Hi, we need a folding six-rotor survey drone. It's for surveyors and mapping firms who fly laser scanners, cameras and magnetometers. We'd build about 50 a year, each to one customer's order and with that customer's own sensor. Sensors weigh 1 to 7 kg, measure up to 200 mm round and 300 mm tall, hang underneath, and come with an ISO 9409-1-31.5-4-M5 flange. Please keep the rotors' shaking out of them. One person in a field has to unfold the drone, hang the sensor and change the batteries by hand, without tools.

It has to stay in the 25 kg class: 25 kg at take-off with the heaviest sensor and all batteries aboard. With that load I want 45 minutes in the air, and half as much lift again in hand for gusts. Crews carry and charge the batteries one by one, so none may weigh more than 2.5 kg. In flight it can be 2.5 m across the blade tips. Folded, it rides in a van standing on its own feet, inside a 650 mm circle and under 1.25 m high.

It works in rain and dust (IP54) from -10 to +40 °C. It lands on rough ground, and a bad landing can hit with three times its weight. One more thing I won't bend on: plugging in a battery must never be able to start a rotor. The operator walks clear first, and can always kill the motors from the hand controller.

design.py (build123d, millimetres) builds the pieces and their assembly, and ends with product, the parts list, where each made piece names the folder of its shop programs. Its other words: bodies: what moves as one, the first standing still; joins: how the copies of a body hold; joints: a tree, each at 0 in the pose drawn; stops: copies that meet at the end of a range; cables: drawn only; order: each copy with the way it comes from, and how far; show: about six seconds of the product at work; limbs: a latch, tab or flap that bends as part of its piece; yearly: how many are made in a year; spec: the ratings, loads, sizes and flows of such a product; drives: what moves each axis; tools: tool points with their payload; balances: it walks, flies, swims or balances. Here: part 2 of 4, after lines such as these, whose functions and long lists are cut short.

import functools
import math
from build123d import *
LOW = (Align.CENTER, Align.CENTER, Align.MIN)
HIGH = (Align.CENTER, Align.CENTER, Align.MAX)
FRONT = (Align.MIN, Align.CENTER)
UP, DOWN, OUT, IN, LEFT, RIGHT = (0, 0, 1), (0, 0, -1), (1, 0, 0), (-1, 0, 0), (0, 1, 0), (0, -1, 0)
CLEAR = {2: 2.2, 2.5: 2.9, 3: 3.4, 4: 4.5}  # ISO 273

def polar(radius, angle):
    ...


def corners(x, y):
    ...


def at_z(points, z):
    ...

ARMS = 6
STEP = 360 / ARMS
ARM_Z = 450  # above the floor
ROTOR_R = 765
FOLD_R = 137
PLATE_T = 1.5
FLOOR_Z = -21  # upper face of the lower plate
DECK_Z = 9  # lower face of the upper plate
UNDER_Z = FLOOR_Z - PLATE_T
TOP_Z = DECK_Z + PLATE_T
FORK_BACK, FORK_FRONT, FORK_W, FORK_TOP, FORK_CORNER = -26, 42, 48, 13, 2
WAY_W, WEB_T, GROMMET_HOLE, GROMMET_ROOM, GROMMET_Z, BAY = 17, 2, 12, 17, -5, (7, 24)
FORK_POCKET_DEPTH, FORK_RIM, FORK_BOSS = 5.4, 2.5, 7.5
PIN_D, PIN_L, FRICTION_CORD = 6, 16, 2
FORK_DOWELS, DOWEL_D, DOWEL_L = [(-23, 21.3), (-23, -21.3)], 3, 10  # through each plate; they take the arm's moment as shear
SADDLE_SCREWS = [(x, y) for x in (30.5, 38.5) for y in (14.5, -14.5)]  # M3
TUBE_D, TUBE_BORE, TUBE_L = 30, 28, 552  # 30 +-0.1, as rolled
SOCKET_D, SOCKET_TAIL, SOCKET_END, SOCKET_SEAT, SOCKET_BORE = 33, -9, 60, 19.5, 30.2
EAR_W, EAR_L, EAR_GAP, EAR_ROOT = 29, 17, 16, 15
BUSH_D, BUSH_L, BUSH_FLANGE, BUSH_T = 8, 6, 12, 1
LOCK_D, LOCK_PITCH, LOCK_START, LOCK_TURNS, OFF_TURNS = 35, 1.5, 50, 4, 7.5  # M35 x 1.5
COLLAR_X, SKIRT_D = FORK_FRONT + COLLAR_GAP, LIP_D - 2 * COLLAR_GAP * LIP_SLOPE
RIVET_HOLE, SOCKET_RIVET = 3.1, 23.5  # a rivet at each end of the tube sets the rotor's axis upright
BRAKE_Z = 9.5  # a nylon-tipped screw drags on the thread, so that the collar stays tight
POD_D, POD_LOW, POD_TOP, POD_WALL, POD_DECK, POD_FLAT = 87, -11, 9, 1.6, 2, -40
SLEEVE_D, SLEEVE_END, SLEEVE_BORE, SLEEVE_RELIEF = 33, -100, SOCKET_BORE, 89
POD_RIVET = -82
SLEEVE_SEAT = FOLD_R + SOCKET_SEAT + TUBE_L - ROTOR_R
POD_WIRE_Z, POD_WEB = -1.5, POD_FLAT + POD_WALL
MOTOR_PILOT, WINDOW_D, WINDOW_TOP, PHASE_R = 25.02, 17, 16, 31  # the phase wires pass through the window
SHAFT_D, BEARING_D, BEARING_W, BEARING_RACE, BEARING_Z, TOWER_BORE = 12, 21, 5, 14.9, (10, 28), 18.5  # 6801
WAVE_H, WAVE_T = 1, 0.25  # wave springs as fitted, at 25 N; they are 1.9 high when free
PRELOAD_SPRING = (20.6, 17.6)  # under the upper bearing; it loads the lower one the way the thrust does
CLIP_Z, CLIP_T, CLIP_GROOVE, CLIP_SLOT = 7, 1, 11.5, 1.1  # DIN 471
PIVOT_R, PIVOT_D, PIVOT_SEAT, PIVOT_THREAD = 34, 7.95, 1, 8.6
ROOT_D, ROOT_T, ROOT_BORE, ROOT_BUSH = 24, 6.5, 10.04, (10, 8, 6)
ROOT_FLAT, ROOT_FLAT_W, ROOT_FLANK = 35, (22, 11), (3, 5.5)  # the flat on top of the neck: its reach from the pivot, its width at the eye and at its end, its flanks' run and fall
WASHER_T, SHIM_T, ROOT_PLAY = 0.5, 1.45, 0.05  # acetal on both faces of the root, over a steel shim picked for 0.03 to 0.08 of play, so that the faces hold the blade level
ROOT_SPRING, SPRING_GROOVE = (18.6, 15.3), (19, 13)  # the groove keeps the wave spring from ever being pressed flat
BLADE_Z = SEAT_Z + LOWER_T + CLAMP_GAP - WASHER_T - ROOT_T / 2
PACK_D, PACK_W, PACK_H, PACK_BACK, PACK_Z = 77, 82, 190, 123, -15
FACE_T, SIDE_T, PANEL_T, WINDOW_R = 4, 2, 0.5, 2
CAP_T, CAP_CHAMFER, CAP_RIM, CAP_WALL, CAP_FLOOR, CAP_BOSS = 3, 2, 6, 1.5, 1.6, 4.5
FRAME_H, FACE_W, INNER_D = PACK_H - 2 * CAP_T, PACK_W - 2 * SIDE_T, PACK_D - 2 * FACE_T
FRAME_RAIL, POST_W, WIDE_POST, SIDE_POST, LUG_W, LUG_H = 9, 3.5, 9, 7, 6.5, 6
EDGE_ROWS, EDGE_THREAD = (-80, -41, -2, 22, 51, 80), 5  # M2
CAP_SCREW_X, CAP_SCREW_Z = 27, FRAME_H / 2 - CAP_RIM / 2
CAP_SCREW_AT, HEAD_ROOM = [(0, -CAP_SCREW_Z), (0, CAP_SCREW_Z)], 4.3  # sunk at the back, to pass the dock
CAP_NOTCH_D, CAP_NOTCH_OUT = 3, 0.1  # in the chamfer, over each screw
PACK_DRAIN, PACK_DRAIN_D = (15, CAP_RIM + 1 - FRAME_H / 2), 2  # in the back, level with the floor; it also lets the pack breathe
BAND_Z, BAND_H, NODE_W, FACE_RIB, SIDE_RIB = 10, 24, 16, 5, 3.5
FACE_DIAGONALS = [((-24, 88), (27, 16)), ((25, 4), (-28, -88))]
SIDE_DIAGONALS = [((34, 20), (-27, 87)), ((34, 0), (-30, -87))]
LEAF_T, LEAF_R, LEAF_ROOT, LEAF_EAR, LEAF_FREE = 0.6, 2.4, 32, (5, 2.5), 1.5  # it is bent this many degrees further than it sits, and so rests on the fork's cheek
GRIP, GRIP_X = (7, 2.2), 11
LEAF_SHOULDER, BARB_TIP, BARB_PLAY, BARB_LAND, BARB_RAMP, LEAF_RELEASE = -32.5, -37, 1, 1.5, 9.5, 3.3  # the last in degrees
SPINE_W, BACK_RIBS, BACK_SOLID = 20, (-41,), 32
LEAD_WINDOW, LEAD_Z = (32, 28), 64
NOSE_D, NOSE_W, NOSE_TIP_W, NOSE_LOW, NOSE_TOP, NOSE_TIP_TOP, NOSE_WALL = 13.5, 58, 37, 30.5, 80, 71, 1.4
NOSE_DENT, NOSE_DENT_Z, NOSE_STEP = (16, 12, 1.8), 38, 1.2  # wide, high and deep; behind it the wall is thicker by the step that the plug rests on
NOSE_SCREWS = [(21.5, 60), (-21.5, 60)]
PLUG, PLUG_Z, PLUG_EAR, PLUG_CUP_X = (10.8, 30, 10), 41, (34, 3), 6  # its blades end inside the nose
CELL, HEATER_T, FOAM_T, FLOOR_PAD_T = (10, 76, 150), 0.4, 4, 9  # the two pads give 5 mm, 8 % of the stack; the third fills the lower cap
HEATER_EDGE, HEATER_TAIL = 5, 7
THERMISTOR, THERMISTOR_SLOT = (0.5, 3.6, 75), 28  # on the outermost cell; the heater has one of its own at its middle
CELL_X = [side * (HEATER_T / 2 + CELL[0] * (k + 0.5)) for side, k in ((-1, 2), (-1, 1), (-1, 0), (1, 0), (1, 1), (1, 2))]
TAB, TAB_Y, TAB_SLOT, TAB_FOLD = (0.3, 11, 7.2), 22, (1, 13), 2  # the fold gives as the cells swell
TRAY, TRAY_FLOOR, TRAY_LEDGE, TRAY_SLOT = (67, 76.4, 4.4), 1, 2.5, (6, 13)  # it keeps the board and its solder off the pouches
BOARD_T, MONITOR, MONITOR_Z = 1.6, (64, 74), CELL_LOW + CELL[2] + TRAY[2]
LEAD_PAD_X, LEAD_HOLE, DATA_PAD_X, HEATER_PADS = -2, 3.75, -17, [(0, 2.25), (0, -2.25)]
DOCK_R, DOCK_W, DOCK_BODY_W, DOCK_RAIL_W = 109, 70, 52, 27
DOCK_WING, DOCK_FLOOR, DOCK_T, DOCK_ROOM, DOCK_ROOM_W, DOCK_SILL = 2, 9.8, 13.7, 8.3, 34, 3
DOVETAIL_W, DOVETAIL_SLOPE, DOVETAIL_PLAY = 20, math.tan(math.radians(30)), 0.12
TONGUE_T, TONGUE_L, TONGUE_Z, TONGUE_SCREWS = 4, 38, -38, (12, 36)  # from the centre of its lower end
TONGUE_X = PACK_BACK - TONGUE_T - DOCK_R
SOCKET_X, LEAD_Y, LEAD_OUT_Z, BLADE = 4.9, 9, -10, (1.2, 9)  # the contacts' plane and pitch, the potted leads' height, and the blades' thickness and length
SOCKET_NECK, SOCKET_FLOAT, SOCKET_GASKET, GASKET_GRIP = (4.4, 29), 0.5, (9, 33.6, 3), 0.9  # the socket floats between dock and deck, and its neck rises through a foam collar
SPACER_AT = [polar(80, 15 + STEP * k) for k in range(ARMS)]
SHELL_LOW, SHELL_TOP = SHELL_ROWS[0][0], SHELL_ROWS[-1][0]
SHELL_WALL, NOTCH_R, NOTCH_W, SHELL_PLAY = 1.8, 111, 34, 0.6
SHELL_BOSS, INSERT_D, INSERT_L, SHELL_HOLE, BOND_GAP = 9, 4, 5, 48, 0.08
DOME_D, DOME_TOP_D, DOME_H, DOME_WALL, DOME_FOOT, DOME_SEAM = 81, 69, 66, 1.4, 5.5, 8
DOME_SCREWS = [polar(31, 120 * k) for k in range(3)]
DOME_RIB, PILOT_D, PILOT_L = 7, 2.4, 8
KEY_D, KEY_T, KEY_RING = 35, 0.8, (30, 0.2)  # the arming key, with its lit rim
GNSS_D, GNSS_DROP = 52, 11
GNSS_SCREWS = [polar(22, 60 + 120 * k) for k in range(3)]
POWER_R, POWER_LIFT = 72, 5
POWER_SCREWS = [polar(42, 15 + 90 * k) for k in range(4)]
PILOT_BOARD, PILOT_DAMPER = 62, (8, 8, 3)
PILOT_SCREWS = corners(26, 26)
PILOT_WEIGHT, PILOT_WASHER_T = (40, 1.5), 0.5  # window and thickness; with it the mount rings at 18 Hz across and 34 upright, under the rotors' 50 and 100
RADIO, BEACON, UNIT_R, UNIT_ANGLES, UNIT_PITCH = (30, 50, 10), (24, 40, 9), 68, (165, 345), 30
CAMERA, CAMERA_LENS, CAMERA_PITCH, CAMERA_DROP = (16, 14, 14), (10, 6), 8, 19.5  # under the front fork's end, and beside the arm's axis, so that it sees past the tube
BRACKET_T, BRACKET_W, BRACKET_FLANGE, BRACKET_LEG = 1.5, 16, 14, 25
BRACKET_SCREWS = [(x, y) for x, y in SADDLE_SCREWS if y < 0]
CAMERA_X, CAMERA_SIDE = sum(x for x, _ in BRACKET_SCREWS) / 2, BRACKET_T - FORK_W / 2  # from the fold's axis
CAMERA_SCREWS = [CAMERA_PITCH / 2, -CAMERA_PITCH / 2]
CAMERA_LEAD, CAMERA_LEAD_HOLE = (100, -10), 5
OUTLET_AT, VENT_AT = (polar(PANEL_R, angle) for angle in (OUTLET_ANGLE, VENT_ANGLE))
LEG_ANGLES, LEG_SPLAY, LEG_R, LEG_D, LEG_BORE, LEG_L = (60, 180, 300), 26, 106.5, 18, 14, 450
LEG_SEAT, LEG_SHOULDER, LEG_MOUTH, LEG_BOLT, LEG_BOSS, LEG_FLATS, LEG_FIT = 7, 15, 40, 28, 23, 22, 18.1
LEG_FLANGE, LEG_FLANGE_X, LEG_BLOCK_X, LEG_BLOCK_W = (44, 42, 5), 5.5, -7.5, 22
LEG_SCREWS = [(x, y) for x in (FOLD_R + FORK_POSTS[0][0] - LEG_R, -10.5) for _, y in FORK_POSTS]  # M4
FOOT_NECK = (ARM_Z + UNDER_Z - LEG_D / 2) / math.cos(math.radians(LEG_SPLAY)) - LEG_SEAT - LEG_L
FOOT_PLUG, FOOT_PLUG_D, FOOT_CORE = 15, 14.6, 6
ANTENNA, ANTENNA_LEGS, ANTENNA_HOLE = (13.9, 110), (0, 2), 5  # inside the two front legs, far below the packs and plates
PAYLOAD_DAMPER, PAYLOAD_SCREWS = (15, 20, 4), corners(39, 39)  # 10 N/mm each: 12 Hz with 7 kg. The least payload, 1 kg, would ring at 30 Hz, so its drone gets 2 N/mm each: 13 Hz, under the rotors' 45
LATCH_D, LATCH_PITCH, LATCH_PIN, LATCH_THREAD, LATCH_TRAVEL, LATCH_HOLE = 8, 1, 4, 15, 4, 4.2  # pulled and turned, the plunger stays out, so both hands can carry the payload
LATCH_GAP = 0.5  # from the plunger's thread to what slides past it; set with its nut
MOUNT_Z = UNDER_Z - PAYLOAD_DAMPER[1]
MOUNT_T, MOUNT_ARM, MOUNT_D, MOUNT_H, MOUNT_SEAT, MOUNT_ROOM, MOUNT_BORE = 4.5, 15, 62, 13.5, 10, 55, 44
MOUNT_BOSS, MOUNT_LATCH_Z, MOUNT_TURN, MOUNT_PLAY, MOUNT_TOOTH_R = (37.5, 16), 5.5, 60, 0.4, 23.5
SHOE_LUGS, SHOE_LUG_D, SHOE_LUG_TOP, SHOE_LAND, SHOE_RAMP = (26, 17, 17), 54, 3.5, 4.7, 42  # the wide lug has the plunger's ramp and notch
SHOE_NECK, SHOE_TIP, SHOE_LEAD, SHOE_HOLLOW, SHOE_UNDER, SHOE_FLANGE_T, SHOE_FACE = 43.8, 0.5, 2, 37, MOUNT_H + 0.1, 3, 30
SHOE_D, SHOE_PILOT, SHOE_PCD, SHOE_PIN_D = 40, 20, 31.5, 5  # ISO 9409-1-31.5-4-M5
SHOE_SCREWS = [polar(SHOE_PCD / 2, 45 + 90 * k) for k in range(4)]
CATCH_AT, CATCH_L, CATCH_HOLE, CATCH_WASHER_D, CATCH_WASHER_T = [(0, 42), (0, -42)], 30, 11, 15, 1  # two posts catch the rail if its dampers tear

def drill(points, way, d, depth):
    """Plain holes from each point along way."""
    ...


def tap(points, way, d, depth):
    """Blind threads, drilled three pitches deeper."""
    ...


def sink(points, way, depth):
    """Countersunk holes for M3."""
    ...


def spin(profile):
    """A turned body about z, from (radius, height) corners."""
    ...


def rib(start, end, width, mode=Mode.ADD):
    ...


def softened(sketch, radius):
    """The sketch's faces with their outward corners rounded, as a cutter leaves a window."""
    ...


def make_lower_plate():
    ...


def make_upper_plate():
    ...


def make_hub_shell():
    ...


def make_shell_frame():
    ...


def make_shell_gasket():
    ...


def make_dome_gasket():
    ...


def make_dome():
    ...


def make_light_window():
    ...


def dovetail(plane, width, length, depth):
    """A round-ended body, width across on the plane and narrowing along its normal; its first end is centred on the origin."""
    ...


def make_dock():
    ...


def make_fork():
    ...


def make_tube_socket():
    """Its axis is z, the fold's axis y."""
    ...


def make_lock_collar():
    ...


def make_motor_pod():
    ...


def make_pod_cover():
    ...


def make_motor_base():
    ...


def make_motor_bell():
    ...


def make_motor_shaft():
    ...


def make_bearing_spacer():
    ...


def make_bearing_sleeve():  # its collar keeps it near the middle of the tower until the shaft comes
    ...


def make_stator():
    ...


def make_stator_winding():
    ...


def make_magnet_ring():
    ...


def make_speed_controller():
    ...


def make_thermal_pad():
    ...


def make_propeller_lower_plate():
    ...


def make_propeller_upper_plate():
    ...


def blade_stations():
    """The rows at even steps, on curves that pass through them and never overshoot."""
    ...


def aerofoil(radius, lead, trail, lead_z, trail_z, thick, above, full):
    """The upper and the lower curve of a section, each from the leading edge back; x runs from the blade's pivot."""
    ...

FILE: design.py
@functools.cache
def make_blade_ccw():
    sections = []
    for upper, lower in (aerofoil(*row) for row in blade_stations()):
        sections.append(Wire([Edge.make_bezier(*upper), Edge.make_line(upper[-1], lower[-1]), Edge.make_bezier(*lower[::-1]), Edge.make_line(lower[0], upper[0])]))
    with BuildPart() as blade:
        for drop, run in ((0, 0), ROOT_FLANK[::-1]):
            with BuildSketch(Plane.XY.offset(ROOT_T / 2 - drop)):
                half = [(ROOT_D / 4, ROOT_D / 3), (ROOT_D / 2, ROOT_FLAT_W[0] / 2), (ROOT_FLAT + run, ROOT_FLAT_W[1] / 2 + run)]
                Polygon(*[(x, -y) for x, y in half], *half[::-1], align=None)
        loft()
        Cylinder(ROOT_D / 2, ROOT_T)
        add(Solid.make_loft(sections))
        Hole(ROOT_BORE / 2)
    return blade.part


def make_blade_cw():
    with BuildPart() as blade:
        add(mirror(make_blade_ccw(), Plane.XZ, mode=Mode.PRIVATE))
    return blade.part


# Battery pack. Frames lie flat, their inner face on z = 0.

def frame_opening(left, right):
    """All that a frame's posts and rails enclose, less the lugs that take the edge screws."""
    with Locations(((left - right) / 2, 0)):
        Rectangle(FACE_W - left - right, FRAME_H - 2 * FRAME_RAIL)
    with Locations(*[(side * FACE_W / 2, z) for side in (1, -1) for z in EDGE_ROWS]):
        Rectangle(2 * LUG_W, LUG_H + 0.4, mode=Mode.SUBTRACT)


def face_frame(windows):
    Box(FACE_W, FRAME_H, FACE_T, align=LOW)
    extrude(softened(windows, WINDOW_R), FACE_T, dir=UP, mode=Mode.SUBTRACT)
    drill(at_z(CAP_SCREW_AT, 0), UP, CLEAR[2], FACE_T)
    for side in (1, -1):
        tap([(side * FACE_W / 2, z, FACE_T / 2) for z in EDGE_ROWS], (-side, 0, 0), 2, EDGE_THREAD)


def make_pack_front_frame():
    with BuildSketch() as windows:
        frame_opening(WIDE_POST, POST_W)
        rib((-FACE_W / 2, BAND_Z), (FACE_W / 2, BAND_Z), FACE_RIB, Mode.SUBTRACT)
        for start, end in FACE_DIAGONALS:
            rib(start, end, FACE_RIB, Mode.SUBTRACT)
        with Locations((FACE_W / 2, BAND_Z)):
            Rectangle(2 * NODE_W, BAND_H + LUG_H + 1, mode=Mode.SUBTRACT)
    with BuildPart() as frame:
        face_frame(windows.sketch)
    return frame.part


TONGUE_AT = [(0, TONGUE_Z - PACK_Z + z) for z in TONGUE_SCREWS]


def make_pack_back_frame():
    with BuildSketch() as windows:
        frame_opening(POST_W, POST_W)
        Rectangle(SPINE_W, FRAME_H, mode=Mode.SUBTRACT)
        for z in BACK_RIBS:
            rib((-FACE_W / 2, z), (FACE_W / 2, z), LUG_H + 1, Mode.SUBTRACT)
        with Locations((0, BACK_SOLID)):
            Rectangle(FACE_W, FRAME_H, align=(Align.CENTER, Align.MIN), mode=Mode.SUBTRACT)
        with Locations((0, LEAD_Z)):
            Rectangle(*LEAD_WINDOW)
    with BuildPart() as frame:
        face_frame(windows.sketch)
        sink(at_z(TONGUE_AT + NOSE_SCREWS, 0), UP, FACE_T)
        drill(at_z(CAP_SCREW_AT, FACE_T), DOWN, HEAD_ROOM, FACE_T - SIDE_T)
        drill([(*PACK_DRAIN, 0)], UP, PACK_DRAIN_D, FACE_T)
    return frame.part


SIDE_SCREWS = [(side * (PACK_D - FACE_T) / 2, z) for side in (1, -1) for z in EDGE_ROWS] + corners(CAP_SCREW_X, CAP_SCREW_Z)


def make_pack_right_frame():
    with BuildSketch() as windows:
        Rectangle(PACK_D - 2 * SIDE_POST, FRAME_H - 2 * FRAME_RAIL)
        rib((-PACK_D / 2, BAND_Z), (PACK_D / 2, BAND_Z), BAND_H, Mode.SUBTRACT)
        for start, end in SIDE_DIAGONALS:
            rib(start, end, SIDE_RIB, Mode.SUBTRACT)
    with BuildPart() as frame:
        Box(PACK_D, FRAME_H, SIDE_T, align=LOW)
        extrude(softened(windows.sketch, WINDOW_R), SIDE_T, dir=UP, mode=Mode.SUBTRACT)
        drill(at_z(SIDE_SCREWS, 0), UP, CLEAR[2], SIDE_T)
    return frame.part


def make_pack_left_frame():
    with BuildPart() as frame:
        add(mirror(make_pack_right_frame(), Plane.YZ, mode=Mode.PRIVATE))
    return frame.part


LEAF_SCREWS = [((PACK_D - FACE_T) / 2, BAND_Z + side * BAND_H / 2) for side in (-1, 1)]
FRAME_SCREWS = [point for point in SIDE_SCREWS if point not in LEAF_SCREWS]
CHEEK_GAP = ((PACK_BACK + PACK_D / 2 + LEAF_SHOULDER) * math.sin(math.radians(STEP / 2)) - FORK_W / 2) / math.cos(math.radians(STEP / 2)) - PACK_W / 2
LEAF_SLOPE = (CHEEK_GAP - LEAF_T) / (LEAF_ROOT - LEAF_SHOULDER)
LEAF_COURSE = [(x, LEAF_T / 2 + LEAF_SLOPE * max(0, LEAF_ROOT - x) + lift)  # the corners of the strip's middle, seen from above
               for x, lift in ((PACK_D / 2, 0), (LEAF_ROOT, 0), (GRIP_X + GRIP[0] / 2, 0), (GRIP_X, GRIP[1]), (GRIP_X - GRIP[0] / 2, 0), (BARB_TIP, 0))]
LEAF_LOW, LEAF_TOP, BARB_TOP, EAR_X = BAND_Z - BAND_H / 2, BAND_Z + BAND_H / 2, -FORK_BOSS - BARB_PLAY - PACK_Z, PACK_D / 2 - LEAF_EAR[0]
LEAF_OUTLINE = [(PACK_D / 2, LEAF_LOW - LEAF_EAR[1]), (PACK_D / 2, LEAF_TOP + LEAF_EAR[1]), (EAR_X, LEAF_TOP + LEAF_EAR[1]), (EAR_X, LEAF_TOP), (LEAF_SHOULDER, LEAF_TOP),
                (LEAF_SHOULDER, BARB_TOP), (BARB_TIP, BARB_TOP), (BARB_TIP, BARB_TOP - BARB_LAND), (BARB_TIP + BARB_RAMP, LEAF_LOW), (EAR_X, LEAF_LOW), (EAR_X, LEAF_LOW - LEAF_EAR[1])]


def leaf_outline(points):
    with BuildSketch() as outline:
        Polygon(*points, align=None)
        fillet(outline.vertices(), 0.5)
        with Locations(*LEAF_SCREWS):
            Circle(CLEAR[2] / 2, mode=Mode.SUBTRACT)
    return outline.sketch


@functools.cache
def make_pack_right_latch():
    """It lies on the side frame's outer face, z = 0."""
    with BuildPart() as latch:
        with BuildSketch(Plane.XZ):
            with BuildLine():
                FilletPolyline(*LEAF_COURSE, radius=LEAF_R + LEAF_T / 2)
            trace(line_width=LEAF_T)
        extrude(amount=2 * BAND_H, both=True)
        extrude(leaf_outline(LEAF_OUTLINE), BAND_H, dir=UP, mode=Mode.INTERSECT)
    return latch.part


def make_pack_left_latch():
    with BuildPart() as latch:
        add(mirror(make_pack_right_latch(), Plane.YZ, mode=Mode.PRIVATE))
    return latch.part


PANEL_H = FRAME_H - 2 * CAP_RIM - 0.6
FACE_PANEL_W, SIDE_PANEL_W = FACE_W - 2 * PANEL_T - 0.6, INNER_D - 0.6


def make_pack_front_panel():
    with BuildPart() as panel:
        Box(FACE_PANEL_W, PANEL_H, PANEL_T, align=HIGH)
    return panel.part


def make_pack_back_panel():
    with BuildPart() as panel:
        with BuildSketch():
            Rectangle(FACE_PANEL_W, PANEL_H)
            with Locations((0, LEAD_Z)):
                RectangleRounded(*LEAD_WINDOW, WINDOW_R, mode=Mode.SUBTRACT)
            with Locations(PACK_DRAIN):
                Circle(PACK_DRAIN_D * 0.75, mode=Mode.SUBTRACT)
        extrude(amount=-PANEL_T)
    return panel.part


def make_pack_side_panel():
    with BuildPart() as panel:
        Box(SIDE_PANEL_W, PANEL_H, PANEL_T, align=HIGH)
    return panel.part


CAP_HOLES = [([(x, side * FACE_W / 2, -CAP_RIM / 2) for x in (CAP_SCREW_X, -CAP_SCREW_X)], (0, -side, 0)) for side in (1, -1)] + [
    ([(side * INNER_D / 2, 0, -CAP_RIM / 2)], (-side, 0, 0)) for side in (1, -1)]

CAP_NOTCHES = corners(CAP_SCREW_X, PACK_W / 2 + CAP_NOTCH_OUT) + [(side * (PACK_D / 2 + CAP_NOTCH_OUT), 0) for side in (1, -1)]


def cap_room():
    with BuildSketch() as room:
        Rectangle(INNER_D - 2 * CAP_WALL, FACE_W - 2 * CAP_WALL)
        with Locations(*corners(INNER_D / 2, FACE_W / 2)):
            Rectangle(2 * (INNER_D / 2 - CAP_SCREW_X + 3), 2 * CAP_BOSS, mode=Mode.SUBTRACT)
        with Locations((INNER_D / 2, 0), (-INNER_D / 2, 0)):
            Rectangle(2 * CAP_BOSS, 7, mode=Mode.SUBTRACT)
    return softened(room.sketch, 2.75)


def make_pack_cap():
    with BuildPart() as cap:
        Box(PACK_D, PACK_W, CAP_T, align=LOW)
        chamfer(cap.edges().group_by(Axis.Z)[-1], CAP_CHAMFER)
        Box(INNER_D, FACE_W, CAP_RIM, align=HIGH)
        with BuildSketch(Plane.XY.offset(-CAP_RIM)):
            add(cap_room())
        extrude(amount=CAP_RIM + CAP_T - CAP_FLOOR, mode=Mode.SUBTRACT)
        drill(at_z(CAP_NOTCHES, CAP_T), DOWN, CAP_NOTCH_D, CAP_CHAMFER)
        for points, way in CAP_HOLES:
            drill(points, way, 2, CAP_BOSS + 1)
    return cap.part


def make_pack_nose():
    """It lies on the back frame's outer face, z = 0."""
    room = NOSE_D - NOSE_WALL
    with BuildPart() as nose:
        for z, width, top in ((0, NOSE_W, NOSE_TOP), (NOSE_D, NOSE_TIP_W, NOSE_TIP_TOP)):
            with BuildSketch(Plane.XY.offset(z)):
                with Locations((0, NOSE_LOW)):
                    Rectangle(width, top - NOSE_LOW, align=(Align.CENTER, Align.MIN))
        loft()
        split(bisect_by=Plane.XZ.offset(0.5 - NOSE_TOP))  # a land in place of the feather edge
        with BuildSketch(Plane.YZ):
            Polygon((NOSE_LOW, 0), (NOSE_TOP - 2, 0), (NOSE_TIP_TOP - 0.2, room - NOSE_STEP), (PLUG_Z, room - NOSE_STEP), (PLUG_Z, room), (NOSE_LOW, room), align=None)
        extrude(amount=PLUG[1] / 2 + 0.2, both=True, mode=Mode.SUBTRACT)
        with Locations((0, PLUG_Z + PLUG[2] / 2, 0)):
            Box(PLUG_EAR[0] + 0.4, PLUG_EAR[1] + 0.3, room - NOSE_STEP, align=LOW, mode=Mode.SUBTRACT)
        with BuildSketch(Plane.YZ):
            Polygon((NOSE_DENT_Z, NOSE_D), (NOSE_DENT_Z + NOSE_DENT[1], NOSE_D - NOSE_DENT[2]), (NOSE_DENT_Z + NOSE_DENT[1], NOSE_D), align=None)
        extrude(amount=NOSE_DENT[0] / 2, both=True, mode=Mode.SUBTRACT)
        drill(at_z(NOSE_SCREWS, 0), UP, PILOT_D, 6.8)
    return nose.part


TONGUE_W = DOVETAIL_W - 2 * (TONGUE_X - DOCK_FLOOR) * DOVETAIL_SLOPE - 2 * DOVETAIL_PLAY


def make_pack_tongue():
    """Its wide face is z = 0; the centre of its seat is the origin."""
    with BuildPart() as tongue:
        add(dovetail(Plane((-DOVETAIL_PLAY, 0, 0)), TONGUE_W, TONGUE_L, TONGUE_T))
        drill([(x, 0, 0) for x in TONGUE_SCREWS], UP, 3, TONGUE_T)
    return tongue.part


def make_cell():
    with BuildPart() as cell:
        Box(*CELL, align=LOW)
        chamfer(cell.edges().filter_by(Axis.Z), 1)
        for y in (TAB_Y, -TAB_Y):
            with BuildSketch(Plane.XZ.offset(y)):
                course = [(0, 0), (0, 1.2), (TAB_FOLD, 2.5), (0, 3.8), (0, TAB[2])]
                Polygon(*[(x + TAB[0] / 2, CELL[2] + z) for x, z in course], *[(x - TAB[0] / 2, CELL[2] + z) for x, z in course[::-1]], align=None)
            extrude(amount=TAB[1] / 2, both=True)
    return cell.part


def make_heater_film():
    with BuildPart() as film:
        Box(HEATER_T, CELL[1] - 2 * HEATER_EDGE, CELL[2] - 2 * HEATER_EDGE, align=LOW)
        Box(HEATER_T, HEATER_TAIL, CELL[2] - HEATER_EDGE, align=LOW)  # the cold tail, which ends in its leads
    return film.part


def make_cell_thermistor():
    with BuildPart() as film:
        Box(*THERMISTOR, align=(Align.MIN, Align.CENTER, Align.MAX))
    return film.part


def make_cell_pad():
    with BuildPart() as pad:
        Box(CELL[1] - 2, CELL[2], FOAM_T, align=LOW)
    return pad.part


def make_floor_pad():
    with BuildPart() as pad:
        with BuildSketch():
            add(cap_room())
            offset(amount=-0.2)
        extrude(amount=FLOOR_PAD_T)
    return pad.part


def make_board_tray():
    with BuildPart() as tray:
        Box(*TRAY[:2], TRAY[2] + BOARD_T, align=LOW)
        with Locations((0, 0, TRAY[2])):
            Box(TRAY[0], MONITOR[1] + 0.4, BOARD_T, align=LOW, mode=Mode.SUBTRACT)
        with Locations((0, 0, TRAY_FLOOR)):
            Box(TRAY[0] - 2 * TRAY_LEDGE, TRAY[1] - 2 * TRAY_LEDGE, TRAY[2], align=LOW, mode=Mode.SUBTRACT)
        with BuildSketch():
            with Locations(*[(x, y) for x in CELL_X for y in (TAB_Y, -TAB_Y)], (0, 0), (THERMISTOR_SLOT, 0)):  # the tabs, and the leads of heater and thermistor
                RectangleRounded(*TRAY_SLOT, 0.8)
        extrude(amount=TRAY_FLOOR, mode=Mode.SUBTRACT)
    return tray.part


TAB_AT = [(x + (TAB_SLOT[0] - TAB[0]) / 2, y) for x in CELL_X for y in (TAB_Y, -TAB_Y)]  # each tab lies against one wall


def make_pack_monitor_board():
    with BuildPart() as board:
        with BuildSketch():
            RectangleRounded(*MONITOR, 2)
            with Locations(*TAB_AT):
                SlotOverall(TAB_SLOT[1], TAB_SLOT[0], rotation=90, mode=Mode.SUBTRACT)
            with Locations((LEAD_PAD_X, LEAD_Y), (LEAD_PAD_X, -LEAD_Y)):
                Circle(LEAD_HOLE / 2, mode=Mode.SUBTRACT)
        extrude(amount=BOARD_T)
    return board.part


CONTACTS = [(-LEAD_Y, 7), (0, 3), (LEAD_Y, 7)]  # place and width of the plus, data and minus blades


def make_pack_plug():
    """Its mating face is z = 0, with the blades' plane at x = 0."""
    middle, half = PACK_BACK - PLUG[0] / 2 - DOCK_R - SOCKET_X, BLADE[0] / 2
    with BuildPart() as plug:
        with Locations((middle, 0, PLUG[2] / 2)):
            Box(*PLUG)
            Box(PLUG[0], *PLUG_EAR)
        for y, width in CONTACTS:
            with BuildSketch(Plane.XZ.offset(-y)):
                Polygon((-half, 0), (-half, 1.5 - BLADE[1]), (-0.2, -BLADE[1]), (0.2, -BLADE[1]), (half, 1.5 - BLADE[1]), (half, 0), align=None)
            extrude(amount=width / 2, both=True)
            with Locations((PLUG_CUP_X - SOCKET_X, y, PLUG[2])):
                Cylinder(width / 3, 3, align=LOW)
    return plug.part


def make_dock_socket():  # its contacts lie deep in the slots, and its leads are potted in
    """Heights are the hub's, with the blades' plane at x = 0."""
    low, top = FLOOR_Z + DOCK_SILL, PACK_Z + PLUG_Z - 0.3
    with BuildPart() as socket:
        with BuildSketch(Plane.YZ.offset(DOCK_ROOM - SOCKET_FLOAT - SOCKET_X)) as foot:
            with Locations((0, low)):
                Rectangle(DOCK_ROOM_W - 2 * SOCKET_FLOAT, DECK_Z - 0.1 - low, align=(Align.CENTER, Align.MIN))
            fillet(foot.vertices().group_by(Axis.Y)[0], 5)
        extrude(amount=SOCKET_FLOAT - DOCK_ROOM)
        with BuildSketch(Plane.XY.offset(top)):
            RectangleRounded(*SOCKET_NECK, 1)
        extrude(amount=-top)
        chamfer(socket.edges().group_by(Axis.Z)[-1], 0.6)
        for y, width in CONTACTS:
            with Locations((0, y, top)):
                Box(BLADE[0] + 0.1, width + 0.6, BLADE[1] + 1, align=HIGH, mode=Mode.SUBTRACT)
            with BuildSketch(Plane((0, y, top), x_dir=OUT, z_dir=DOWN)):
                Rectangle(BLADE[0] + 1.5, width + 2)
            extrude(amount=1.5, taper=25, mode=Mode.SUBTRACT)  # the lead-in
    return socket.part


def make_socket_gasket():
    with BuildPart() as gasket:
        with BuildSketch():
            RectangleRounded(*SOCKET_GASKET[:2], 2)
            RectangleRounded(*(side - 2 * GASKET_GRIP for side in SOCKET_NECK), 0.4, mode=Mode.SUBTRACT)
        extrude(amount=SOCKET_GASKET[2])
    return gasket.part


# Legs and payload mount

LEG_WAY = (math.sin(math.radians(LEG_SPLAY)), 0, -math.cos(math.radians(LEG_SPLAY)))
LEG_PLANE = Plane((0, 0, 0), x_dir=LEFT, z_dir=LEG_WAY)

def make_leg_socket():
    with BuildPart() as socket:
        with Locations((LEG_BLOCK_X, 0, 0)):
            Box(LEG_FLANGE_X + LEG_FLANGE[0] / 2 - LEG_BLOCK_X, LEG_BLOCK_W, LEG_MOUTH, align=(Align.MIN, Align.CENTER, Align.MAX))
        split(bisect_by=LEG_PLANE.offset(LEG_SHOULDER), keep=Keep.BOTTOM)
        with BuildSketch():
            with Locations((LEG_FLANGE_X, 0)):
                RectangleRounded(*LEG_FLANGE[:2], 5)
        extrude(amount=-LEG_FLANGE[2])
        with BuildSketch(LEG_PLANE.offset(LEG_SHOULDER)):
            Circle(LEG_BOSS / 2)
            Rectangle(LEG_FLATS, LEG_BOSS + 1, mode=Mode.INTERSECT)
        extrude(amount=LEG_MOUTH - LEG_SHOULDER)
        drill([Vector(LEG_WAY) * LEG_SEAT], LEG_WAY, LEG_FIT, LEG_MOUTH)
        drill([Vector(LEG_WAY) * LEG_SEAT], -Vector(LEG_WAY), ANTENNA_HOLE, 2 * LEG_SEAT)
        drill([Vector(LEG_WAY) * LEG_BOLT + (0, LEG_FLATS / 2, 0)], RIGHT, 3.2, LEG_FLATS)
        drill(at_z(LEG_SCREWS, 0), DOWN, CLEAR[4], LEG_FLANGE[2])
    return socket.part


def plain_tube(d, bore, length):
    Cylinder(d / 2, length, align=LOW)
    Hole(bore / 2)


def make_arm_tube():
    with BuildPart() as tube:
        plain_tube(TUBE_D, TUBE_BORE, TUBE_L)
        drill([(0, 0, SOCKET_RIVET - SOCKET_SEAT)], OUT, RIVET_HOLE, TUBE_D)
        drill([(0, 0, TUBE_L + POD_RIVET - SLEEVE_SEAT)], IN, RIVET_HOLE, TUBE_D)
    return tube.part


def make_leg_tube():  # glass fibre springs through a hard landing, and lets the antennas' waves out
    with BuildPart() as tube:
        plain_tube(LEG_D, LEG_BORE, LEG_L)
        drill([(LEG_D / 2, 0, LEG_BOLT - LEG_SEAT)], IN, 3.2, LEG_D)
    return tube.part


def make_foot():
    with BuildPart() as foot:
        with BuildSketch(Plane.XZ):
            with BuildLine():
                Polyline((0, FOOT_NECK + LEG_D / 2), (0, FOOT_NECK - 1), (FOOT_CORE / 2 - 0.4, FOOT_NECK - 1), (FOOT_CORE / 2, -FOOT_PLUG),
                         (FOOT_PLUG_D / 2 - 0.8, -FOOT_PLUG), (FOOT_PLUG_D / 2, 2 - FOOT_PLUG), (FOOT_PLUG_D / 2, 0), (LEG_D / 2, 0), (LEG_D / 2, FOOT_NECK))
                RadiusArc((LEG_D / 2, FOOT_NECK), (0, FOOT_NECK + LEG_D / 2), -LEG_D / 2)
            make_face()
        revolve(axis=Axis.Z)
    return foot.part


def make_leg_antenna():
    with BuildPart() as antenna:
        Cylinder(ANTENNA[0] / 2, ANTENNA[1], align=HIGH)
    return antenna.part


def lug_star(across, hub, play=0, turn=0):
    """Three lugs of unequal width round a hub; the wide one lies on x."""
    with BuildSketch() as star:
        for k, width in enumerate(SHOE_LUGS):
            with PolarLocations(0, 1, turn + 120 * k):
                Rectangle(across, width + 2 * play, align=FRONT)
        Circle(across / 2, mode=Mode.INTERSECT)
        Circle(hub / 2)
        fillet([v for v in star.vertices() if abs(v.Y) > 0.01], 1.6)
    return star.sketch


def lug_room():
    """Where the lugs turn; a tooth between the two narrow ones ends the turn both ways."""
    with BuildSketch() as room:
        Circle(MOUNT_ROOM / 2)
        with BuildSketch(mode=Mode.SUBTRACT):
            with Locations(Rot(0, 0, 120) * Pos(0, SHOE_LUGS[1] / 2)):
                Rectangle(MOUNT_D, MOUNT_D, align=(Align.MIN, Align.MIN))
            with Locations(Rot(0, 0, 240 - MOUNT_TURN) * Pos(0, -SHOE_LUGS[2] / 2)):
                Rectangle(MOUNT_D, MOUNT_D, align=(Align.MIN, Align.MAX), mode=Mode.INTERSECT)
            Circle(MOUNT_TOOTH_R, mode=Mode.SUBTRACT)
        fillet([v for v in room.vertices() if v.X < 0 and math.hypot(v.X, v.Y) > MOUNT_TOOTH_R + 1], 1.55)
    return room.sketch


def make_payload_rail():
    """Drawn with its mouth up; it hangs the other way."""
    with BuildPart() as rail:
        with BuildSketch() as bed:
            Circle(MOUNT_D / 2)
            Rectangle(*MOUNT_BOSS, align=FRONT)
            fillet([v for v in bed.vertices() if v.X < MOUNT_D / 2], 5.5)
        extrude(amount=MOUNT_H)
        with BuildSketch() as arms:
            Circle(MOUNT_D / 2)
            for x, y in PAYLOAD_SCREWS[:2] + CATCH_AT[:1]:
                SlotCenterPoint((0, 0), (x, y), MOUNT_ARM)
            add(bed.sketch)
            fillet([v for v in arms.vertices() if math.hypot(v.X, v.Y) < MOUNT_D / 2 + 1 and abs(v.X) < MOUNT_D / 2 - 3], 3.2)
        extrude(amount=MOUNT_T)
        extrude(lug_room(), MOUNT_SEAT, dir=UP, mode=Mode.SUBTRACT)
        extrude(lug_star(MOUNT_ROOM, MOUNT_BORE, MOUNT_PLAY, -MOUNT_TURN).moved(Pos(0, 0, MOUNT_SEAT)), MOUNT_H, dir=UP, mode=Mode.SUBTRACT)
        chamfer(rail.faces().sort_by(Axis.Z)[-1].inner_wires()[0].edges(), 1)
        drill(at_z(PAYLOAD_SCREWS, 0), UP, CLEAR[4], MOUNT_T)
        drill(at_z(CATCH_AT, 0), UP, CATCH_HOLE, MOUNT_T)
        drill([(0, 0, MOUNT_LATCH_Z)], OUT, LATCH_D, MOUNT_BOSS[0])
    return rail.part


SHOE_NOSE = [(SHOE_NECK / 2 - SHOE_LEAD, SHOE_TIP), (SHOE_NECK / 2, SHOE_LUG_TOP - 0.5), (SHOE_NECK / 2, SHOE_LUG_TOP), (SHOE_LUG_D / 2 - 1, SHOE_LUG_TOP), (SHOE_LUG_D / 2, SHOE_LUG_TOP + 1)]
SHOE_GROOVE = [(SHOE_LUG_D / 2, MOUNT_SEAT), (SHOE_NECK / 2, MOUNT_SEAT), (SHOE_NECK / 2, SHOE_UNDER)]
SHOE_BASE = [(MOUNT_D / 2, SHOE_UNDER), (MOUNT_D / 2, SHOE_UNDER + SHOE_FLANGE_T - 0.5), (MOUNT_D / 2 - 0.5, SHOE_UNDER + SHOE_FLANGE_T), (SHOE_D / 2, SHOE_UNDER + SHOE_FLANGE_T),
             (SHOE_D / 2, SHOE_FACE - 0.5), (SHOE_D / 2 - 0.5, SHOE_FACE)]
SHOE_INSIDE = [(SHOE_PILOT / 2 + 0.5, SHOE_FACE), (SHOE_PILOT / 2, SHOE_FACE - 0.5), (SHOE_PILOT / 2, SHOE_UNDER), (SHOE_HOLLOW / 2, SHOE_UNDER), (SHOE_HOLLOW / 2, SHOE_TIP)]


def make_payload_shoe():
    """Drawn in the rail's frame, turned home."""
    with BuildSketch() as between:
        Circle(MOUNT_D / 2)
        add(lug_star(SHOE_LUG_D, SHOE_NECK), mode=Mode.SUBTRACT)
        with Locations(Pos(SHOE_LUG_D / 2, SHOE_LAND) * Rot(0, 0, SHOE_RAMP)):
            Rectangle(SHOE_LUGS[0], SHOE_LUGS[0] / 2 + 2, align=(Align.MIN, Align.MIN))
        Circle(SHOE_NECK / 2, mode=Mode.SUBTRACT)
        with Locations((SHOE_LUG_D / 2, 0)):
            RectangleRounded(2 * LATCH_TRAVEL + 1.6, LATCH_HOLE, 1.55)
    with BuildPart() as shoe:
        spin(SHOE_NOSE + SHOE_GROOVE + SHOE_BASE + SHOE_INSIDE)
        extrude(between.sketch, MOUNT_SEAT, dir=UP, mode=Mode.SUBTRACT)
        drill(at_z(SHOE_SCREWS, SHOE_UNDER), UP, 5, SHOE_FACE)
        drill([(SHOE_PCD / 2, 0, SHOE_UNDER)], UP, SHOE_PIN_D, SHOE_FACE)
    return shoe.part


# Electronics

def make_power_board():
    with BuildPart() as board:
        with BuildSketch():
            RegularPolygon(POWER_R, 2 * ARMS, major_radius=False, rotation=STEP / 4)
            with Locations(*POWER_SCREWS):
                Circle(1.6, mode=Mode.SUBTRACT)
        extrude(amount=BOARD_T)
    return board.part


def make_autopilot_board():
    with BuildPart() as board:
        with BuildSketch():
            RectangleRounded(PILOT_BOARD, PILOT_BOARD, 3)
            with Locations(*PILOT_SCREWS):
                Circle(1.6, mode=Mode.SUBTRACT)
        extrude(amount=BOARD_T)
    return board.part


def make_autopilot_weight():
    with BuildPart() as weight:
        with BuildSketch():
            RectangleRounded(PILOT_BOARD, PILOT_BOARD, 3)
            RectangleRounded(PILOT_WEIGHT[0], PILOT_WEIGHT[0], 3, mode=Mode.SUBTRACT)
            with Locations(*PILOT_SCREWS):
                Circle(CLEAR[3] / 2, mode=Mode.SUBTRACT)
        extrude(amount=PILOT_WEIGHT[1])
    return weight.part


def make_gnss_receiver():
    with BuildPart() as receiver:
        Cylinder(GNSS_D / 2, BOARD_T, align=HIGH)
        Box(25, 25, 7, align=LOW)  # patch antenna
        Box(18, 22, 4.6, align=HIGH)  # receiver and compass, under their shield
        with PolarLocations(GNSS_D / 2 - 3, 2, 90):
            Box(3.5, 5, 2, align=LOW)  # lamps
        drill(at_z(GNSS_SCREWS, 0), DOWN, CLEAR[3], BOARD_T)
    return receiver.part


def boxed_unit(size):
    with BuildPart() as unit:
        Box(*size, align=LOW)
        chamfer(unit.edges().group_by(Axis.Z)[-1], 1.5)
        drill([(0, UNIT_PITCH / 2, 0), (0, -UNIT_PITCH / 2, 0)], UP, 3, 6)
    return unit.part


def make_data_radio():
    return boxed_unit(RADIO)


def make_locator_beacon():
    return boxed_unit(BEACON)


def make_camera():
    """The middle of the side that it is screwed on by is the origin."""
    with BuildPart() as camera:
        Box(*CAMERA, align=(Align.CENTER, Align.MIN, Align.CENTER))
        with BuildSketch(Plane.YZ.offset(CAMERA[0] / 2)):
            with Locations((CAMERA[1] / 2, 0)):
                Circle(CAMERA_LENS[0] / 2)
        extrude(amount=CAMERA_LENS[1])
        drill([(x, 0, 0) for x in CAMERA_SCREWS], LEFT, 2, 5.5)
    return camera.part


BRACKET_HOLES = [(x - CAMERA_X, y - CAMERA_SIDE) for x, y in BRACKET_SCREWS]


def make_camera_bracket():
    """Its upper face is z = 0, and the inner face of its leg y = 0."""
    with BuildPart() as bracket:
        with BuildSketch(Plane.YZ):
            with BuildLine():
                FilletPolyline((BRACKET_FLANGE, -BRACKET_T / 2), (-BRACKET_T / 2, -BRACKET_T / 2), (-BRACKET_T / 2, -BRACKET_LEG), radius=1.5 * BRACKET_T)
            trace(line_width=BRACKET_T)
        extrude(amount=BRACKET_W / 2, both=True)
        fillet([*bracket.edges().filter_by(Axis.Z).group_by(Axis.Y)[-1], *bracket.edges().filter_by(Axis.Y).group_by(Axis.Z)[0]], BRACKET_T)
        drill(at_z(BRACKET_HOLES, 0), DOWN, CLEAR[3], BRACKET_T)
        drill([(x, 0, -CAMERA_DROP) for x in CAMERA_SCREWS], RIGHT, CLEAR[2], BRACKET_T)
    return bracket.part


def make_arming_button():
    with BuildPart() as button:
        Cylinder(KEY_D / 2, KEY_T, align=LOW)
        drill([(0, 0, KEY_T)], DOWN, *KEY_RING)
    return button.part


def make_hub_vent():
    with BuildPart() as vent:
        spin([(0, 7), (6.5, 7), (7.5, 6), (7.5, 0), (6, 0), (6, -6), (3, -6), (3, 4), (0, 4)])
        with BuildSketch():
            RegularPolygon(8, 6, major_radius=False)
            Circle(3, mode=Mode.SUBTRACT)
        extrude(amount=2.5)
        with PolarLocations(7.5, 6):
            with Locations((0, 0, 4)):
                Box(3, 4, 1.5, mode=Mode.SUBTRACT)  # the air comes in under the cap, and through the membrane
    return vent.part


def make_payload_outlet():
    with BuildPart() as outlet:
        spin([(0, 1), (6.6, 1), (6.6, 11.5), (8, 11.5), (8, 0), (9.5, 0), (9.5, -2.5), (8, -2.5), (8, -7.5), (0, -7.5)])
        with PolarLocations(3.8, 8):
            Cylinder(0.5, 22)
    return outlet.part


# Standard parts

def hex_key(size, top, depth):
    with BuildSketch(Plane.XY.offset(top)) as key:
        RegularPolygon(size / 2, 6, major_radius=False)
    extrude(key.sketch, -depth, mode=Mode.SUBTRACT)


def shank(d, length):
    return [(0, -length), (0.38 * d, -length), (d / 2, 0.12 * d - length)]


def button_screw(d, length):  # ISO 7380
    head, high, key = {2.5: (4.7, 1.4, 1.5), 3: (5.7, 1.65, 2), 4: (7.6, 2.2, 2.5)}[d]
    with BuildPart() as screw:
        spin(shank(d, length) + [(d / 2, 0), (head / 2, 0), (head / 2, 0.15 * high), (0.4 * head, 0.62 * high), (0.22 * head, high), (0, high)])
        hex_key(key, high, 0.65 * high)
    return screw.part


def cap_screw(length):  # ISO 4762, M3
    with BuildPart() as screw:
        spin(shank(3, length) + [(1.5, 0), (2.75, 0), (2.75, 2.7), (2.5, 3), (0, 3)])
        hex_key(2.5, 3, 1.6)
    return screw.part


def sunk_screw(length):  # ISO 10642, M3
    with BuildPart() as screw:
        spin(shank(3, length) + [(1.5, -1.86), (3.36, 0), (0, 0)])
        hex_key(2, 0, 1.3)
    return screw.part


def pan_screw(d, length, head, high):  # ISO 7045 and ISO 7049
    with BuildPart() as screw:
        spin(shank(d, length) + [(d / 2, 0), (head / 2, 0), (head / 2, 0.45 * high), (0.3 * head, high), (0, high)])
        with Locations((0, 0, high)):
            Box(d, d / 4, high / 2, align=HIGH, mode=Mode.SUBTRACT)
            Box(d / 4, d, high / 2, align=HIGH, mode=Mode.SUBTRACT)
    return screw.part


def set_screw(length):  # ISO 4026, M3
    with BuildPart() as screw:
        spin(shank(3, length) + [(1.5, 0), (0, 0)])
        hex_key(1.5, 0, 2)
    return screw.part


def make_collar_screw():
    with BuildPart() as screw:
        spin([(0, 1.55), (0.75, 1.55), (0.75, 0.75), (1.2, 0.75), (1.5, 1.05), (1.5, 3.7), (1.2, 4), (0, 4)])
        hex_key(1.5, 4, 1.2)
    return screw.part


def make_collar_screw_tip():
    with BuildPart() as tip:
        Cylinder(0.75, 1.55, align=LOW)
    return tip.part


def nut(d, across, high, collar=0):
    with BuildPart() as hexagon:
        with BuildSketch():
            RegularPolygon(across / 2, 6, major_radius=False)
        extrude(amount=high)
        if collar:
            Cylinder(0.47 * across, high + collar, align=LOW)
        Hole(d / 2)
    return hexagon.part


def sleeve(d, bore, length, align=LOW):
    with BuildPart() as ring:
        Cylinder(d / 2, length, align=align)
        Hole(bore / 2)
    return ring.part


def make_pivot_pin():  # ISO 8735; an M4 screw draws it out
    with BuildPart() as pin:
        Cylinder(PIN_D / 2, PIN_L, align=LOW)
        chamfer(pin.edges().filter_by(GeomType.CIRCLE), 0.6)
        tap([(0, 0, 0)], UP, 4, 6)
    return pin.part


def make_spring_pin():  # ISO 8752, as it sits in its hole
    with BuildPart() as pin:
        Cylinder(DOWEL_D / 2, DOWEL_L, align=HIGH)
        chamfer(pin.edges().filter_by(GeomType.CIRCLE), 0.6, 0.3)
        Hole(DOWEL_D / 2 - 0.6)
        Box(0.36, DOWEL_D, DOWEL_L, align=(Align.CENTER, Align.MAX, Align.MAX), mode=Mode.SUBTRACT)
    return pin.part


def make_tube_rivet():  # as set, with its mandrel
    back = (TUBE_BORE - SLEEVE_D) / 2
    with BuildPart() as rivet:
        spin([(0, 0.4), (1, 0.4), (1, 1.3), (2, 1.05), (3.15, 0.45), (3.15, 0), (1.5, 0), (1.5, back - 0.08), (2.15, back - 0.6), (2.15, back - 1.4), (1.4, back - 4), (0, back - 4.2)])
    return rivet.part


def make_pivot_bush():
    with BuildPart() as bush:
        spin([(PIN_D / 2, BUSH_T - BUSH_L), (BUSH_D / 2 - 0.3, BUSH_T - BUSH_L), (BUSH_D / 2, BUSH_T - BUSH_L + 0.5), (BUSH_D / 2, 0),
              (BUSH_FLANGE / 2, 0), (BUSH_FLANGE / 2, BUSH_T), (PIN_D / 2 + 0.3, BUSH_T), (PIN_D / 2, BUSH_T - 0.3)])
    return bush.part


def make_circlip():  # DIN 471, 12 x 1
    with BuildPart() as ring:
        with BuildSketch():
            with Locations((0, 0.36)):
                Circle(CLIP_GROOVE / 2 + 1.44)
            with Locations((-3.35, -3.45), (3.35, -3.45)):
                Rectangle(3.4, 9, align=(Align.CENTER, Align.MAX))
            Circle(CLIP_GROOVE / 2 + 3.3, mode=Mode.INTERSECT)
            Circle(CLIP_GROOVE / 2, mode=Mode.SUBTRACT)
            Rectangle(3.3, SHAFT_D, align=(Align.CENTER, Align.MAX), mode=Mode.SUBTRACT)
            with Locations((-3.35, -6.55), (3.35, -6.55)):
                Circle(0.85, mode=Mode.SUBTRACT)
        extrude(amount=CLIP_T)
    return ring.part


def panel_grommet(hole, bore, panel, lip):
    with BuildPart() as grommet:
        with Locations((0, 0, lip / 2), (0, 0, -panel - lip / 2)):
            Cylinder(hole / 2 + lip, lip)
        fillet(grommet.edges().filter_by(GeomType.CIRCLE), 0.4 * lip)
        Cylinder(hole / 2, panel, align=HIGH)
        Hole(bore / 2)
    return grommet.part


def make_grommet():
    return panel_grommet(GROMMET_HOLE, 8, WEB_T, 2)


def make_camera_grommet():
    return panel_grommet(CAMERA_LEAD_HOLE, 3, PLATE_T, 1.5)


def make_friction_ring():  # squeezed between ear and cheek, it keeps a folded arm up
    with BuildPart() as ring:
        Torus((BUSH_FLANGE + FRICTION_CORD) / 2, FRICTION_CORD / 2)
    return ring.part


def wave_spring(d, bore):
    """Three waves, at its working height."""
    rise = (WAVE_H - WAVE_T) / 2
    rims = [Edge.make_spline([(*polar(across / 2, a), rise + polar(rise, 3 * a)[0]) for a in range(0, 360, 10)], periodic=True) for across in (bore, d)]
    with BuildPart() as spring:
        extrude(Face.make_surface_from_curves(*rims), WAVE_T, dir=UP)
    return spring.part


def make_latch_body():
    with BuildPart() as body:
        spin([(0, -LATCH_THREAD), (LATCH_D / 2 - 0.6, -LATCH_THREAD), (LATCH_D / 2, 0.6 - LATCH_THREAD), (LATCH_D / 2, 0), (0, 0)])
        with BuildSketch():
            RegularPolygon(5, 6, major_radius=False)
        extrude(amount=5)
        Hole(LATCH_PIN / 2 + 0.03)
    return body.part


def make_latch_pin():
    tip, r = -LATCH_THREAD - LATCH_TRAVEL, LATCH_PIN / 2
    with BuildPart() as pin:
        spin([(0, tip), (r - 0.4, tip), (r, tip + 0.4), (r, 5.3), (5.6, 5.3), (5.9, 11), (9, 15.5), (9, 17.5), (5, 21.5), (0, 22.3)])
    return pin.part


def damper_plate(d, height, thread):
    with BuildPart() as plate:
        Cylinder(d / 2 - 0.3, height / 10, align=LOW)
        Cylinder(0.78 * thread, thread + height / 15, align=LOW)
        drill([(0, 0, 0)], UP, thread, thread)
    return plate.part


def damper_rubber(d, height, thread):
    with BuildPart() as rubber:
        with Locations((0, 0, height / 2)):
            Cylinder(d / 2, 0.8 * height)
        for z, way in ((0, UP), (height, DOWN)):
            drill([(0, 0, z)], way, 1.56 * thread + 0.04, thread + height / 15 + 0.02)
    return rubber.part


# Places

ARM_ANGLES = [STEP * k for k in range(ARMS)]
DOCK_ANGLES = [angle + STEP / 2 for angle in ARM_ANGLES]
HANDS = [1, -1] * (ARMS // 2)  # 1 turns anticlockwise, seen from above


def round_hub(points, radius, angles=ARM_ANGLES):
    """Points given from a radius of the hub, repeated at each angle."""
    return [tuple(Vector(x + radius, y).rotate(Axis.Z, angle))[:2] for angle in angles for x, y in points]


def facing(point, way):
    """A place whose z points along way."""
    return Plane(point, z_dir=way).location


def spread(frames, points, way=UP):
    return [frame * facing(point, way) for frame in frames for point in points]


UNIT_SCREWS = round_hub([(0, UNIT_PITCH / 2), (0, -UNIT_PITCH / 2)], UNIT_R, UNIT_ANGLES)
HUB = Pos(0, 0, ARM_Z)
FOLDS = [HUB * Rot(0, 0, angle) * Pos(FOLD_R, 0, 0) for angle in ARM_ANGLES]
ALONG = [fold * Rot(0, 90, 0) for fold in FOLDS]
ROTORS = [HUB * Rot(0, 0, angle) * Pos(ROTOR_R, 0, 0) for angle in ARM_ANGLES]
PIVOTS = [[rotor * Rot(0, 0, side) * Pos(PIVOT_R, 0, BLADE_Z) for side in (90, -90)] for rotor in ROTORS]
DOCKS = [HUB * Rot(0, 0, angle) * Pos(DOCK_R, 0, 0) for angle in DOCK_ANGLES]
PACKS = [HUB * Rot(0, 0, angle) * Pos(PACK_BACK + PACK_D / 2, 0, PACK_Z) for angle in DOCK_ANGLES]
FRONTS = [pack * Plane.YZ.offset(INNER_D / 2).location for pack in PACKS]
BACKS = [pack * Rot(0, 0, 180) * Plane.YZ.offset(INNER_D / 2).location for pack in PACKS]
RIGHTS = [pack * Plane.XZ.offset(FACE_W / 2).location for pack in PACKS]
LEFTS = [pack * Rot(0, 0, 180) * Plane.XZ.offset(FACE_W / 2).location for pack in PACKS]
LEG_ROOTS = [HUB * Rot(0, 0, angle) * Pos(LEG_R, 0, UNDER_Z) for angle in LEG_ANGLES]
LEGS = [root * LEG_PLANE.location for root in LEG_ROOTS]
DOME = HUB * Pos(0, 0, SHELL_TOP)
MOUNT = HUB * Pos(0, 0, MOUNT_Z) * Rot(180, 0, 0)
LATCH = MOUNT * facing((SHOE_LUG_D / 2 + LATCH_GAP + LATCH_THREAD, 0, MOUNT_LATCH_Z), OUT)
BRACKET = FOLDS[0] * Pos(CAMERA_X, CAMERA_SIDE, UNDER_Z)
SADDLES = spread(FOLDS[:1], at_z([point for point in SADDLE_SCREWS if point not in BRACKET_SCREWS], UNDER_Z), DOWN) + spread(FOLDS[1:], at_z(SADDLE_SCREWS, UNDER_Z), DOWN)
BRAKES = spread(ALONG, [(0, LOCK_D / 2, COLLAR_X + BRAKE_Z)], LEFT)
RIVETS = [place for fold, rotor in zip(FOLDS, ROTORS) for place in (fold * facing((SOCKET_RIVET, 0, -SOCKET_D / 2), DOWN), rotor * Pos(POD_RIVET, 0, SLEEVE_D / 2))]
GROMMETS = [place for fold, rotor in zip(FOLDS, ROTORS) for place in (fold * facing((FORK_BACK, 0, GROMMET_Z), IN), fold * facing((EAR_ROOT, 0, 0), IN),
                                                                      rotor * facing((POD_WEB, 0, POD_WIRE_Z), OUT), rotor * Pos(0, PHASE_R, POD_TOP))]


def side_screws(points, z):
    """On both sides of each pack, from their places on the right frame."""
    return [frame * Pos(side * x, y, z) for pair in zip(RIGHTS, LEFTS) for frame, side in zip(pair, (1, -1)) for x, y in points]


PLAIN_FOLDS = [fold for fold, angle in zip(FOLDS, ARM_ANGLES) if angle not in LEG_ANGLES]
POWER_Z = FLOOR_Z + POWER_LIFT
WEIGHT_Z = TOP_Z + PILOT_DAMPER[1]
PILOT_Z = WEIGHT_Z + PILOT_WEIGHT[1] + PILOT_WASHER_T

if __name__ == "__main__":
    fork, socket, collar, tube, pod, cover = make_fork(), make_tube_socket(), make_lock_collar(), make_arm_tube(), make_motor_pod(), make_pod_cover()
    pin, bush, grommet, dock, dock_socket = make_pivot_pin(), make_pivot_bush(), make_grommet(), make_dock(), make_dock_socket()
    base, bell, shaft, spacer, circlip = make_motor_base(), make_motor_bell(), make_motor_shaft(), make_bearing_spacer(), make_circlip()
    stator, winding, magnets, esc, thermal_pad = make_stator(), make_stator_winding(), make_magnet_ring(), make_speed_controller(), make_thermal_pad()
    inner_ring, outer_ring = sleeve(BEARING_RACE, SHAFT_D, BEARING_W), sleeve(BEARING_D, BEARING_RACE + 0.5, BEARING_W)
    lower_plate, upper_plate, ccw, cw = make_propeller_lower_plate(), make_propeller_upper_plate(), make_blade_ccw(), make_blade_cw()
    front, back, right, left = make_pack_front_frame(), make_pack_back_frame(), make_pack_right_frame(), make_pack_left_frame()
    front_panel, back_panel, side_panel = make_pack_front_panel(), make_pack_back_panel(), make_pack_side_panel()
    cap, nose, tongue, plug, monitor = make_pack_cap(), make_pack_nose(), make_pack_tongue(), make_pack_plug(), make_pack_monitor_board()
    cell, heater, cell_pad, floor_pad = make_cell(), make_heater_film(), make_cell_pad(), make_floor_pad()
    leg_socket, leg, foot, light = make_leg_socket(), make_leg_tube(), make_foot(), make_light_window()
    right_latch, left_latch, thermistor = make_pack_right_latch(), make_pack_left_latch(), make_cell_thermistor()
    big_plate, big_rubber, small_plate, small_rubber = damper_plate(*PAYLOAD_DAMPER), damper_rubber(*PAYLOAD_DAMPER), damper_plate(*PILOT_DAMPER), damper_rubber(*PILOT_DAMPER)
    m4 = {length: button_screw(4, length) for length in (5, 8, 10, 14)}
    m3 = {length: button_screw(3, length) for length in (4, 6, 8, 14)}
    m2 = {length: pan_screw(2, length, 4, 1.6) for length in (6, 8)}
    m3_cap, m3_sunk = {length: cap_screw(length) for length in (10, 30, 40)}, {length: sunk_screw(length) for length in (8, 10, 25)}
    cover_screw, tapping_screw, grub, m3_nut, m4_nut = button_screw(2.5, 6), pan_screw(2.9, 9.5, 5.5, 2.4), set_screw(8), nut(3, 5.5, 2.4, 1.6), nut(4, 7, 3.2, 1.8)
    washer, insert, hub_spacer = sleeve(20, 8.2, WASHER_T), sleeve(INSERT_D, 3, INSERT_L, HIGH), sleeve(8, 3.2, DECK_Z - FLOOR_Z)
    shim, root_bush, board_spacer = sleeve(21, ROOT_BUSH[1], SHIM_T), sleeve(*ROOT_BUSH), sleeve(6, 3.2, POWER_LIFT)
    wave, preload_spring = wave_spring(*ROOT_SPRING), wave_spring(*PRELOAD_SPRING)
    catch_post, catch_washer = sleeve(6, 3, CATCH_L), sleeve(CATCH_WASHER_D, 3.2, CATCH_WASHER_T)
    collar_screw, collar_screw_tip, friction_ring = make_collar_screw(), make_collar_screw_tip(), make_friction_ring()
    dowel, rivet, race_sleeve, tray, antenna = make_spring_pin(), make_tube_rivet(), make_bearing_sleeve(), make_board_tray(), make_leg_antenna()
    socket_gasket, pilot_washer = make_socket_gasket(), sleeve(7, 3.2, PILOT_WASHER_T)

    assembly = Compound(children=[
        HUB * Pos(0, 0, UNDER_Z) * make_lower_plate(),  # Lower plate-1
        HUB * Pos(0, 0, DECK_Z) * make_upper_plate(),  # Upper plate-1
        HUB * make_hub_shell(),  # Hub shell-1
        HUB * make_shell_frame(),  # Shell frame-1
        HUB * Pos(0, 0, TOP_Z) * make_shell_gasket(),  # Shell gasket-1
        *[p * hub_spacer for p in spread([HUB], at_z(SPACER_AT, FLOOR_Z))],  # Hub spacer
        *[p * insert for p in spread([HUB], at_z(SPACER_AT, TOP_Z), DOWN)],  # Shell insert
        *[p * m3_cap[40] for p in spread([HUB], at_z(SPACER_AT, UNDER_Z), DOWN)],  # Shell screw, nylon patch
        DOME * make_dome(),  # Dome-1
        DOME * make_dome_gasket(),  # Dome gasket-1
        *[DOME * Rot(0, 0, angle) * light for angle in (90, -90)],  # Light window
        DOME * Pos(0, 0, DOME_H) * make_arming_button(),  # Arming button-1
        *[p * tapping_screw for p in spread([DOME], at_z(DOME_SCREWS, -SHELL_WALL), DOWN)],  # Dome screw
        DOME * Pos(0, 0, DOME_H - GNSS_DROP) * make_gnss_receiver(),  # GNSS receiver-1
        *[p * tapping_screw for p in spread([DOME], at_z(GNSS_SCREWS, DOME_H - GNSS_DROP - BOARD_T), DOWN)],  # Receiver screw

        HUB * Pos(0, 0, POWER_Z) * make_power_board(),  # Power board-1
        *[p * board_spacer for p in spread([HUB], at_z(POWER_SCREWS, FLOOR_Z))],  # Board spacer
        *[p * m3[14] for p in spread([HUB], at_z(POWER_SCREWS, UNDER_Z), DOWN)],  # Board screw
        *[p * m3_nut for p in spread([HUB], at_z(POWER_SCREWS, POWER_Z + BOARD_T))],  # Board nut
        HUB * Pos(0, 0, PILOT_Z) * make_autopilot_board(),  # Autopilot board-1
        *[p * small_plate for p in spread([HUB], at_z(PILOT_SCREWS, TOP_Z)) + spread([HUB], at_z(PILOT_SCREWS, WEIGHT_Z), DOWN)],  # Autopilot damper plate
        *[p * small_rubber for p in spread([HUB], at_z(PILOT_SCREWS, TOP_Z))],  # Autopilot damper rubber
        *[p * m3[4] for p in spread([HUB], at_z(PILOT_SCREWS, DECK_Z), DOWN)],  # Autopilot screw, thread lock
        HUB * Pos(0, 0, WEIGHT_Z) * make_autopilot_weight(),  # Autopilot weight-1
        *[p * pilot_washer for p in spread([HUB], at_z(PILOT_SCREWS, PILOT_Z - PILOT_WASHER_T))],  # Autopilot washer
        *[p * m3[6] for p in spread([HUB], at_z(PILOT_SCREWS, PILOT_Z + BOARD_T))],  # Weight screw, thread lock
        HUB * Rot(0, 0, UNIT_ANGLES[0]) * Pos(UNIT_R, 0, TOP_Z) * make_data_radio(),  # Data radio-1
        HUB * Rot(0, 0, UNIT_ANGLES[1]) * Pos(UNIT_R, 0, TOP_Z) * make_locator_beacon(),  # Locator beacon-1
        *[p * m3[6] for p in spread([HUB], at_z(UNIT_SCREWS, DECK_Z), DOWN)],  # Radio screw, nylon patch
        BRACKET * make_camera_bracket(),  # Camera bracket-1
        *[p * m3[8] for p in spread([BRACKET], at_z(BRACKET_HOLES, -BRACKET_T), DOWN)],  # Bracket screw, thread lock
        BRACKET * Pos(0, 0, -CAMERA_DROP) * make_camera(),  # Camera-1
        *[p * m2[6] for p in spread([BRACKET], [(x, -BRACKET_T, -CAMERA_DROP) for x in CAMERA_SCREWS], RIGHT)],  # Camera screw, thread lock
        HUB * Pos(*CAMERA_LEAD, FLOOR_Z) * make_camera_grommet(),  # Camera grommet-1
        HUB * facing((*OUTLET_AT, FLOOR_Z), DOWN) * make_payload_outlet(),  # Payload outlet-1
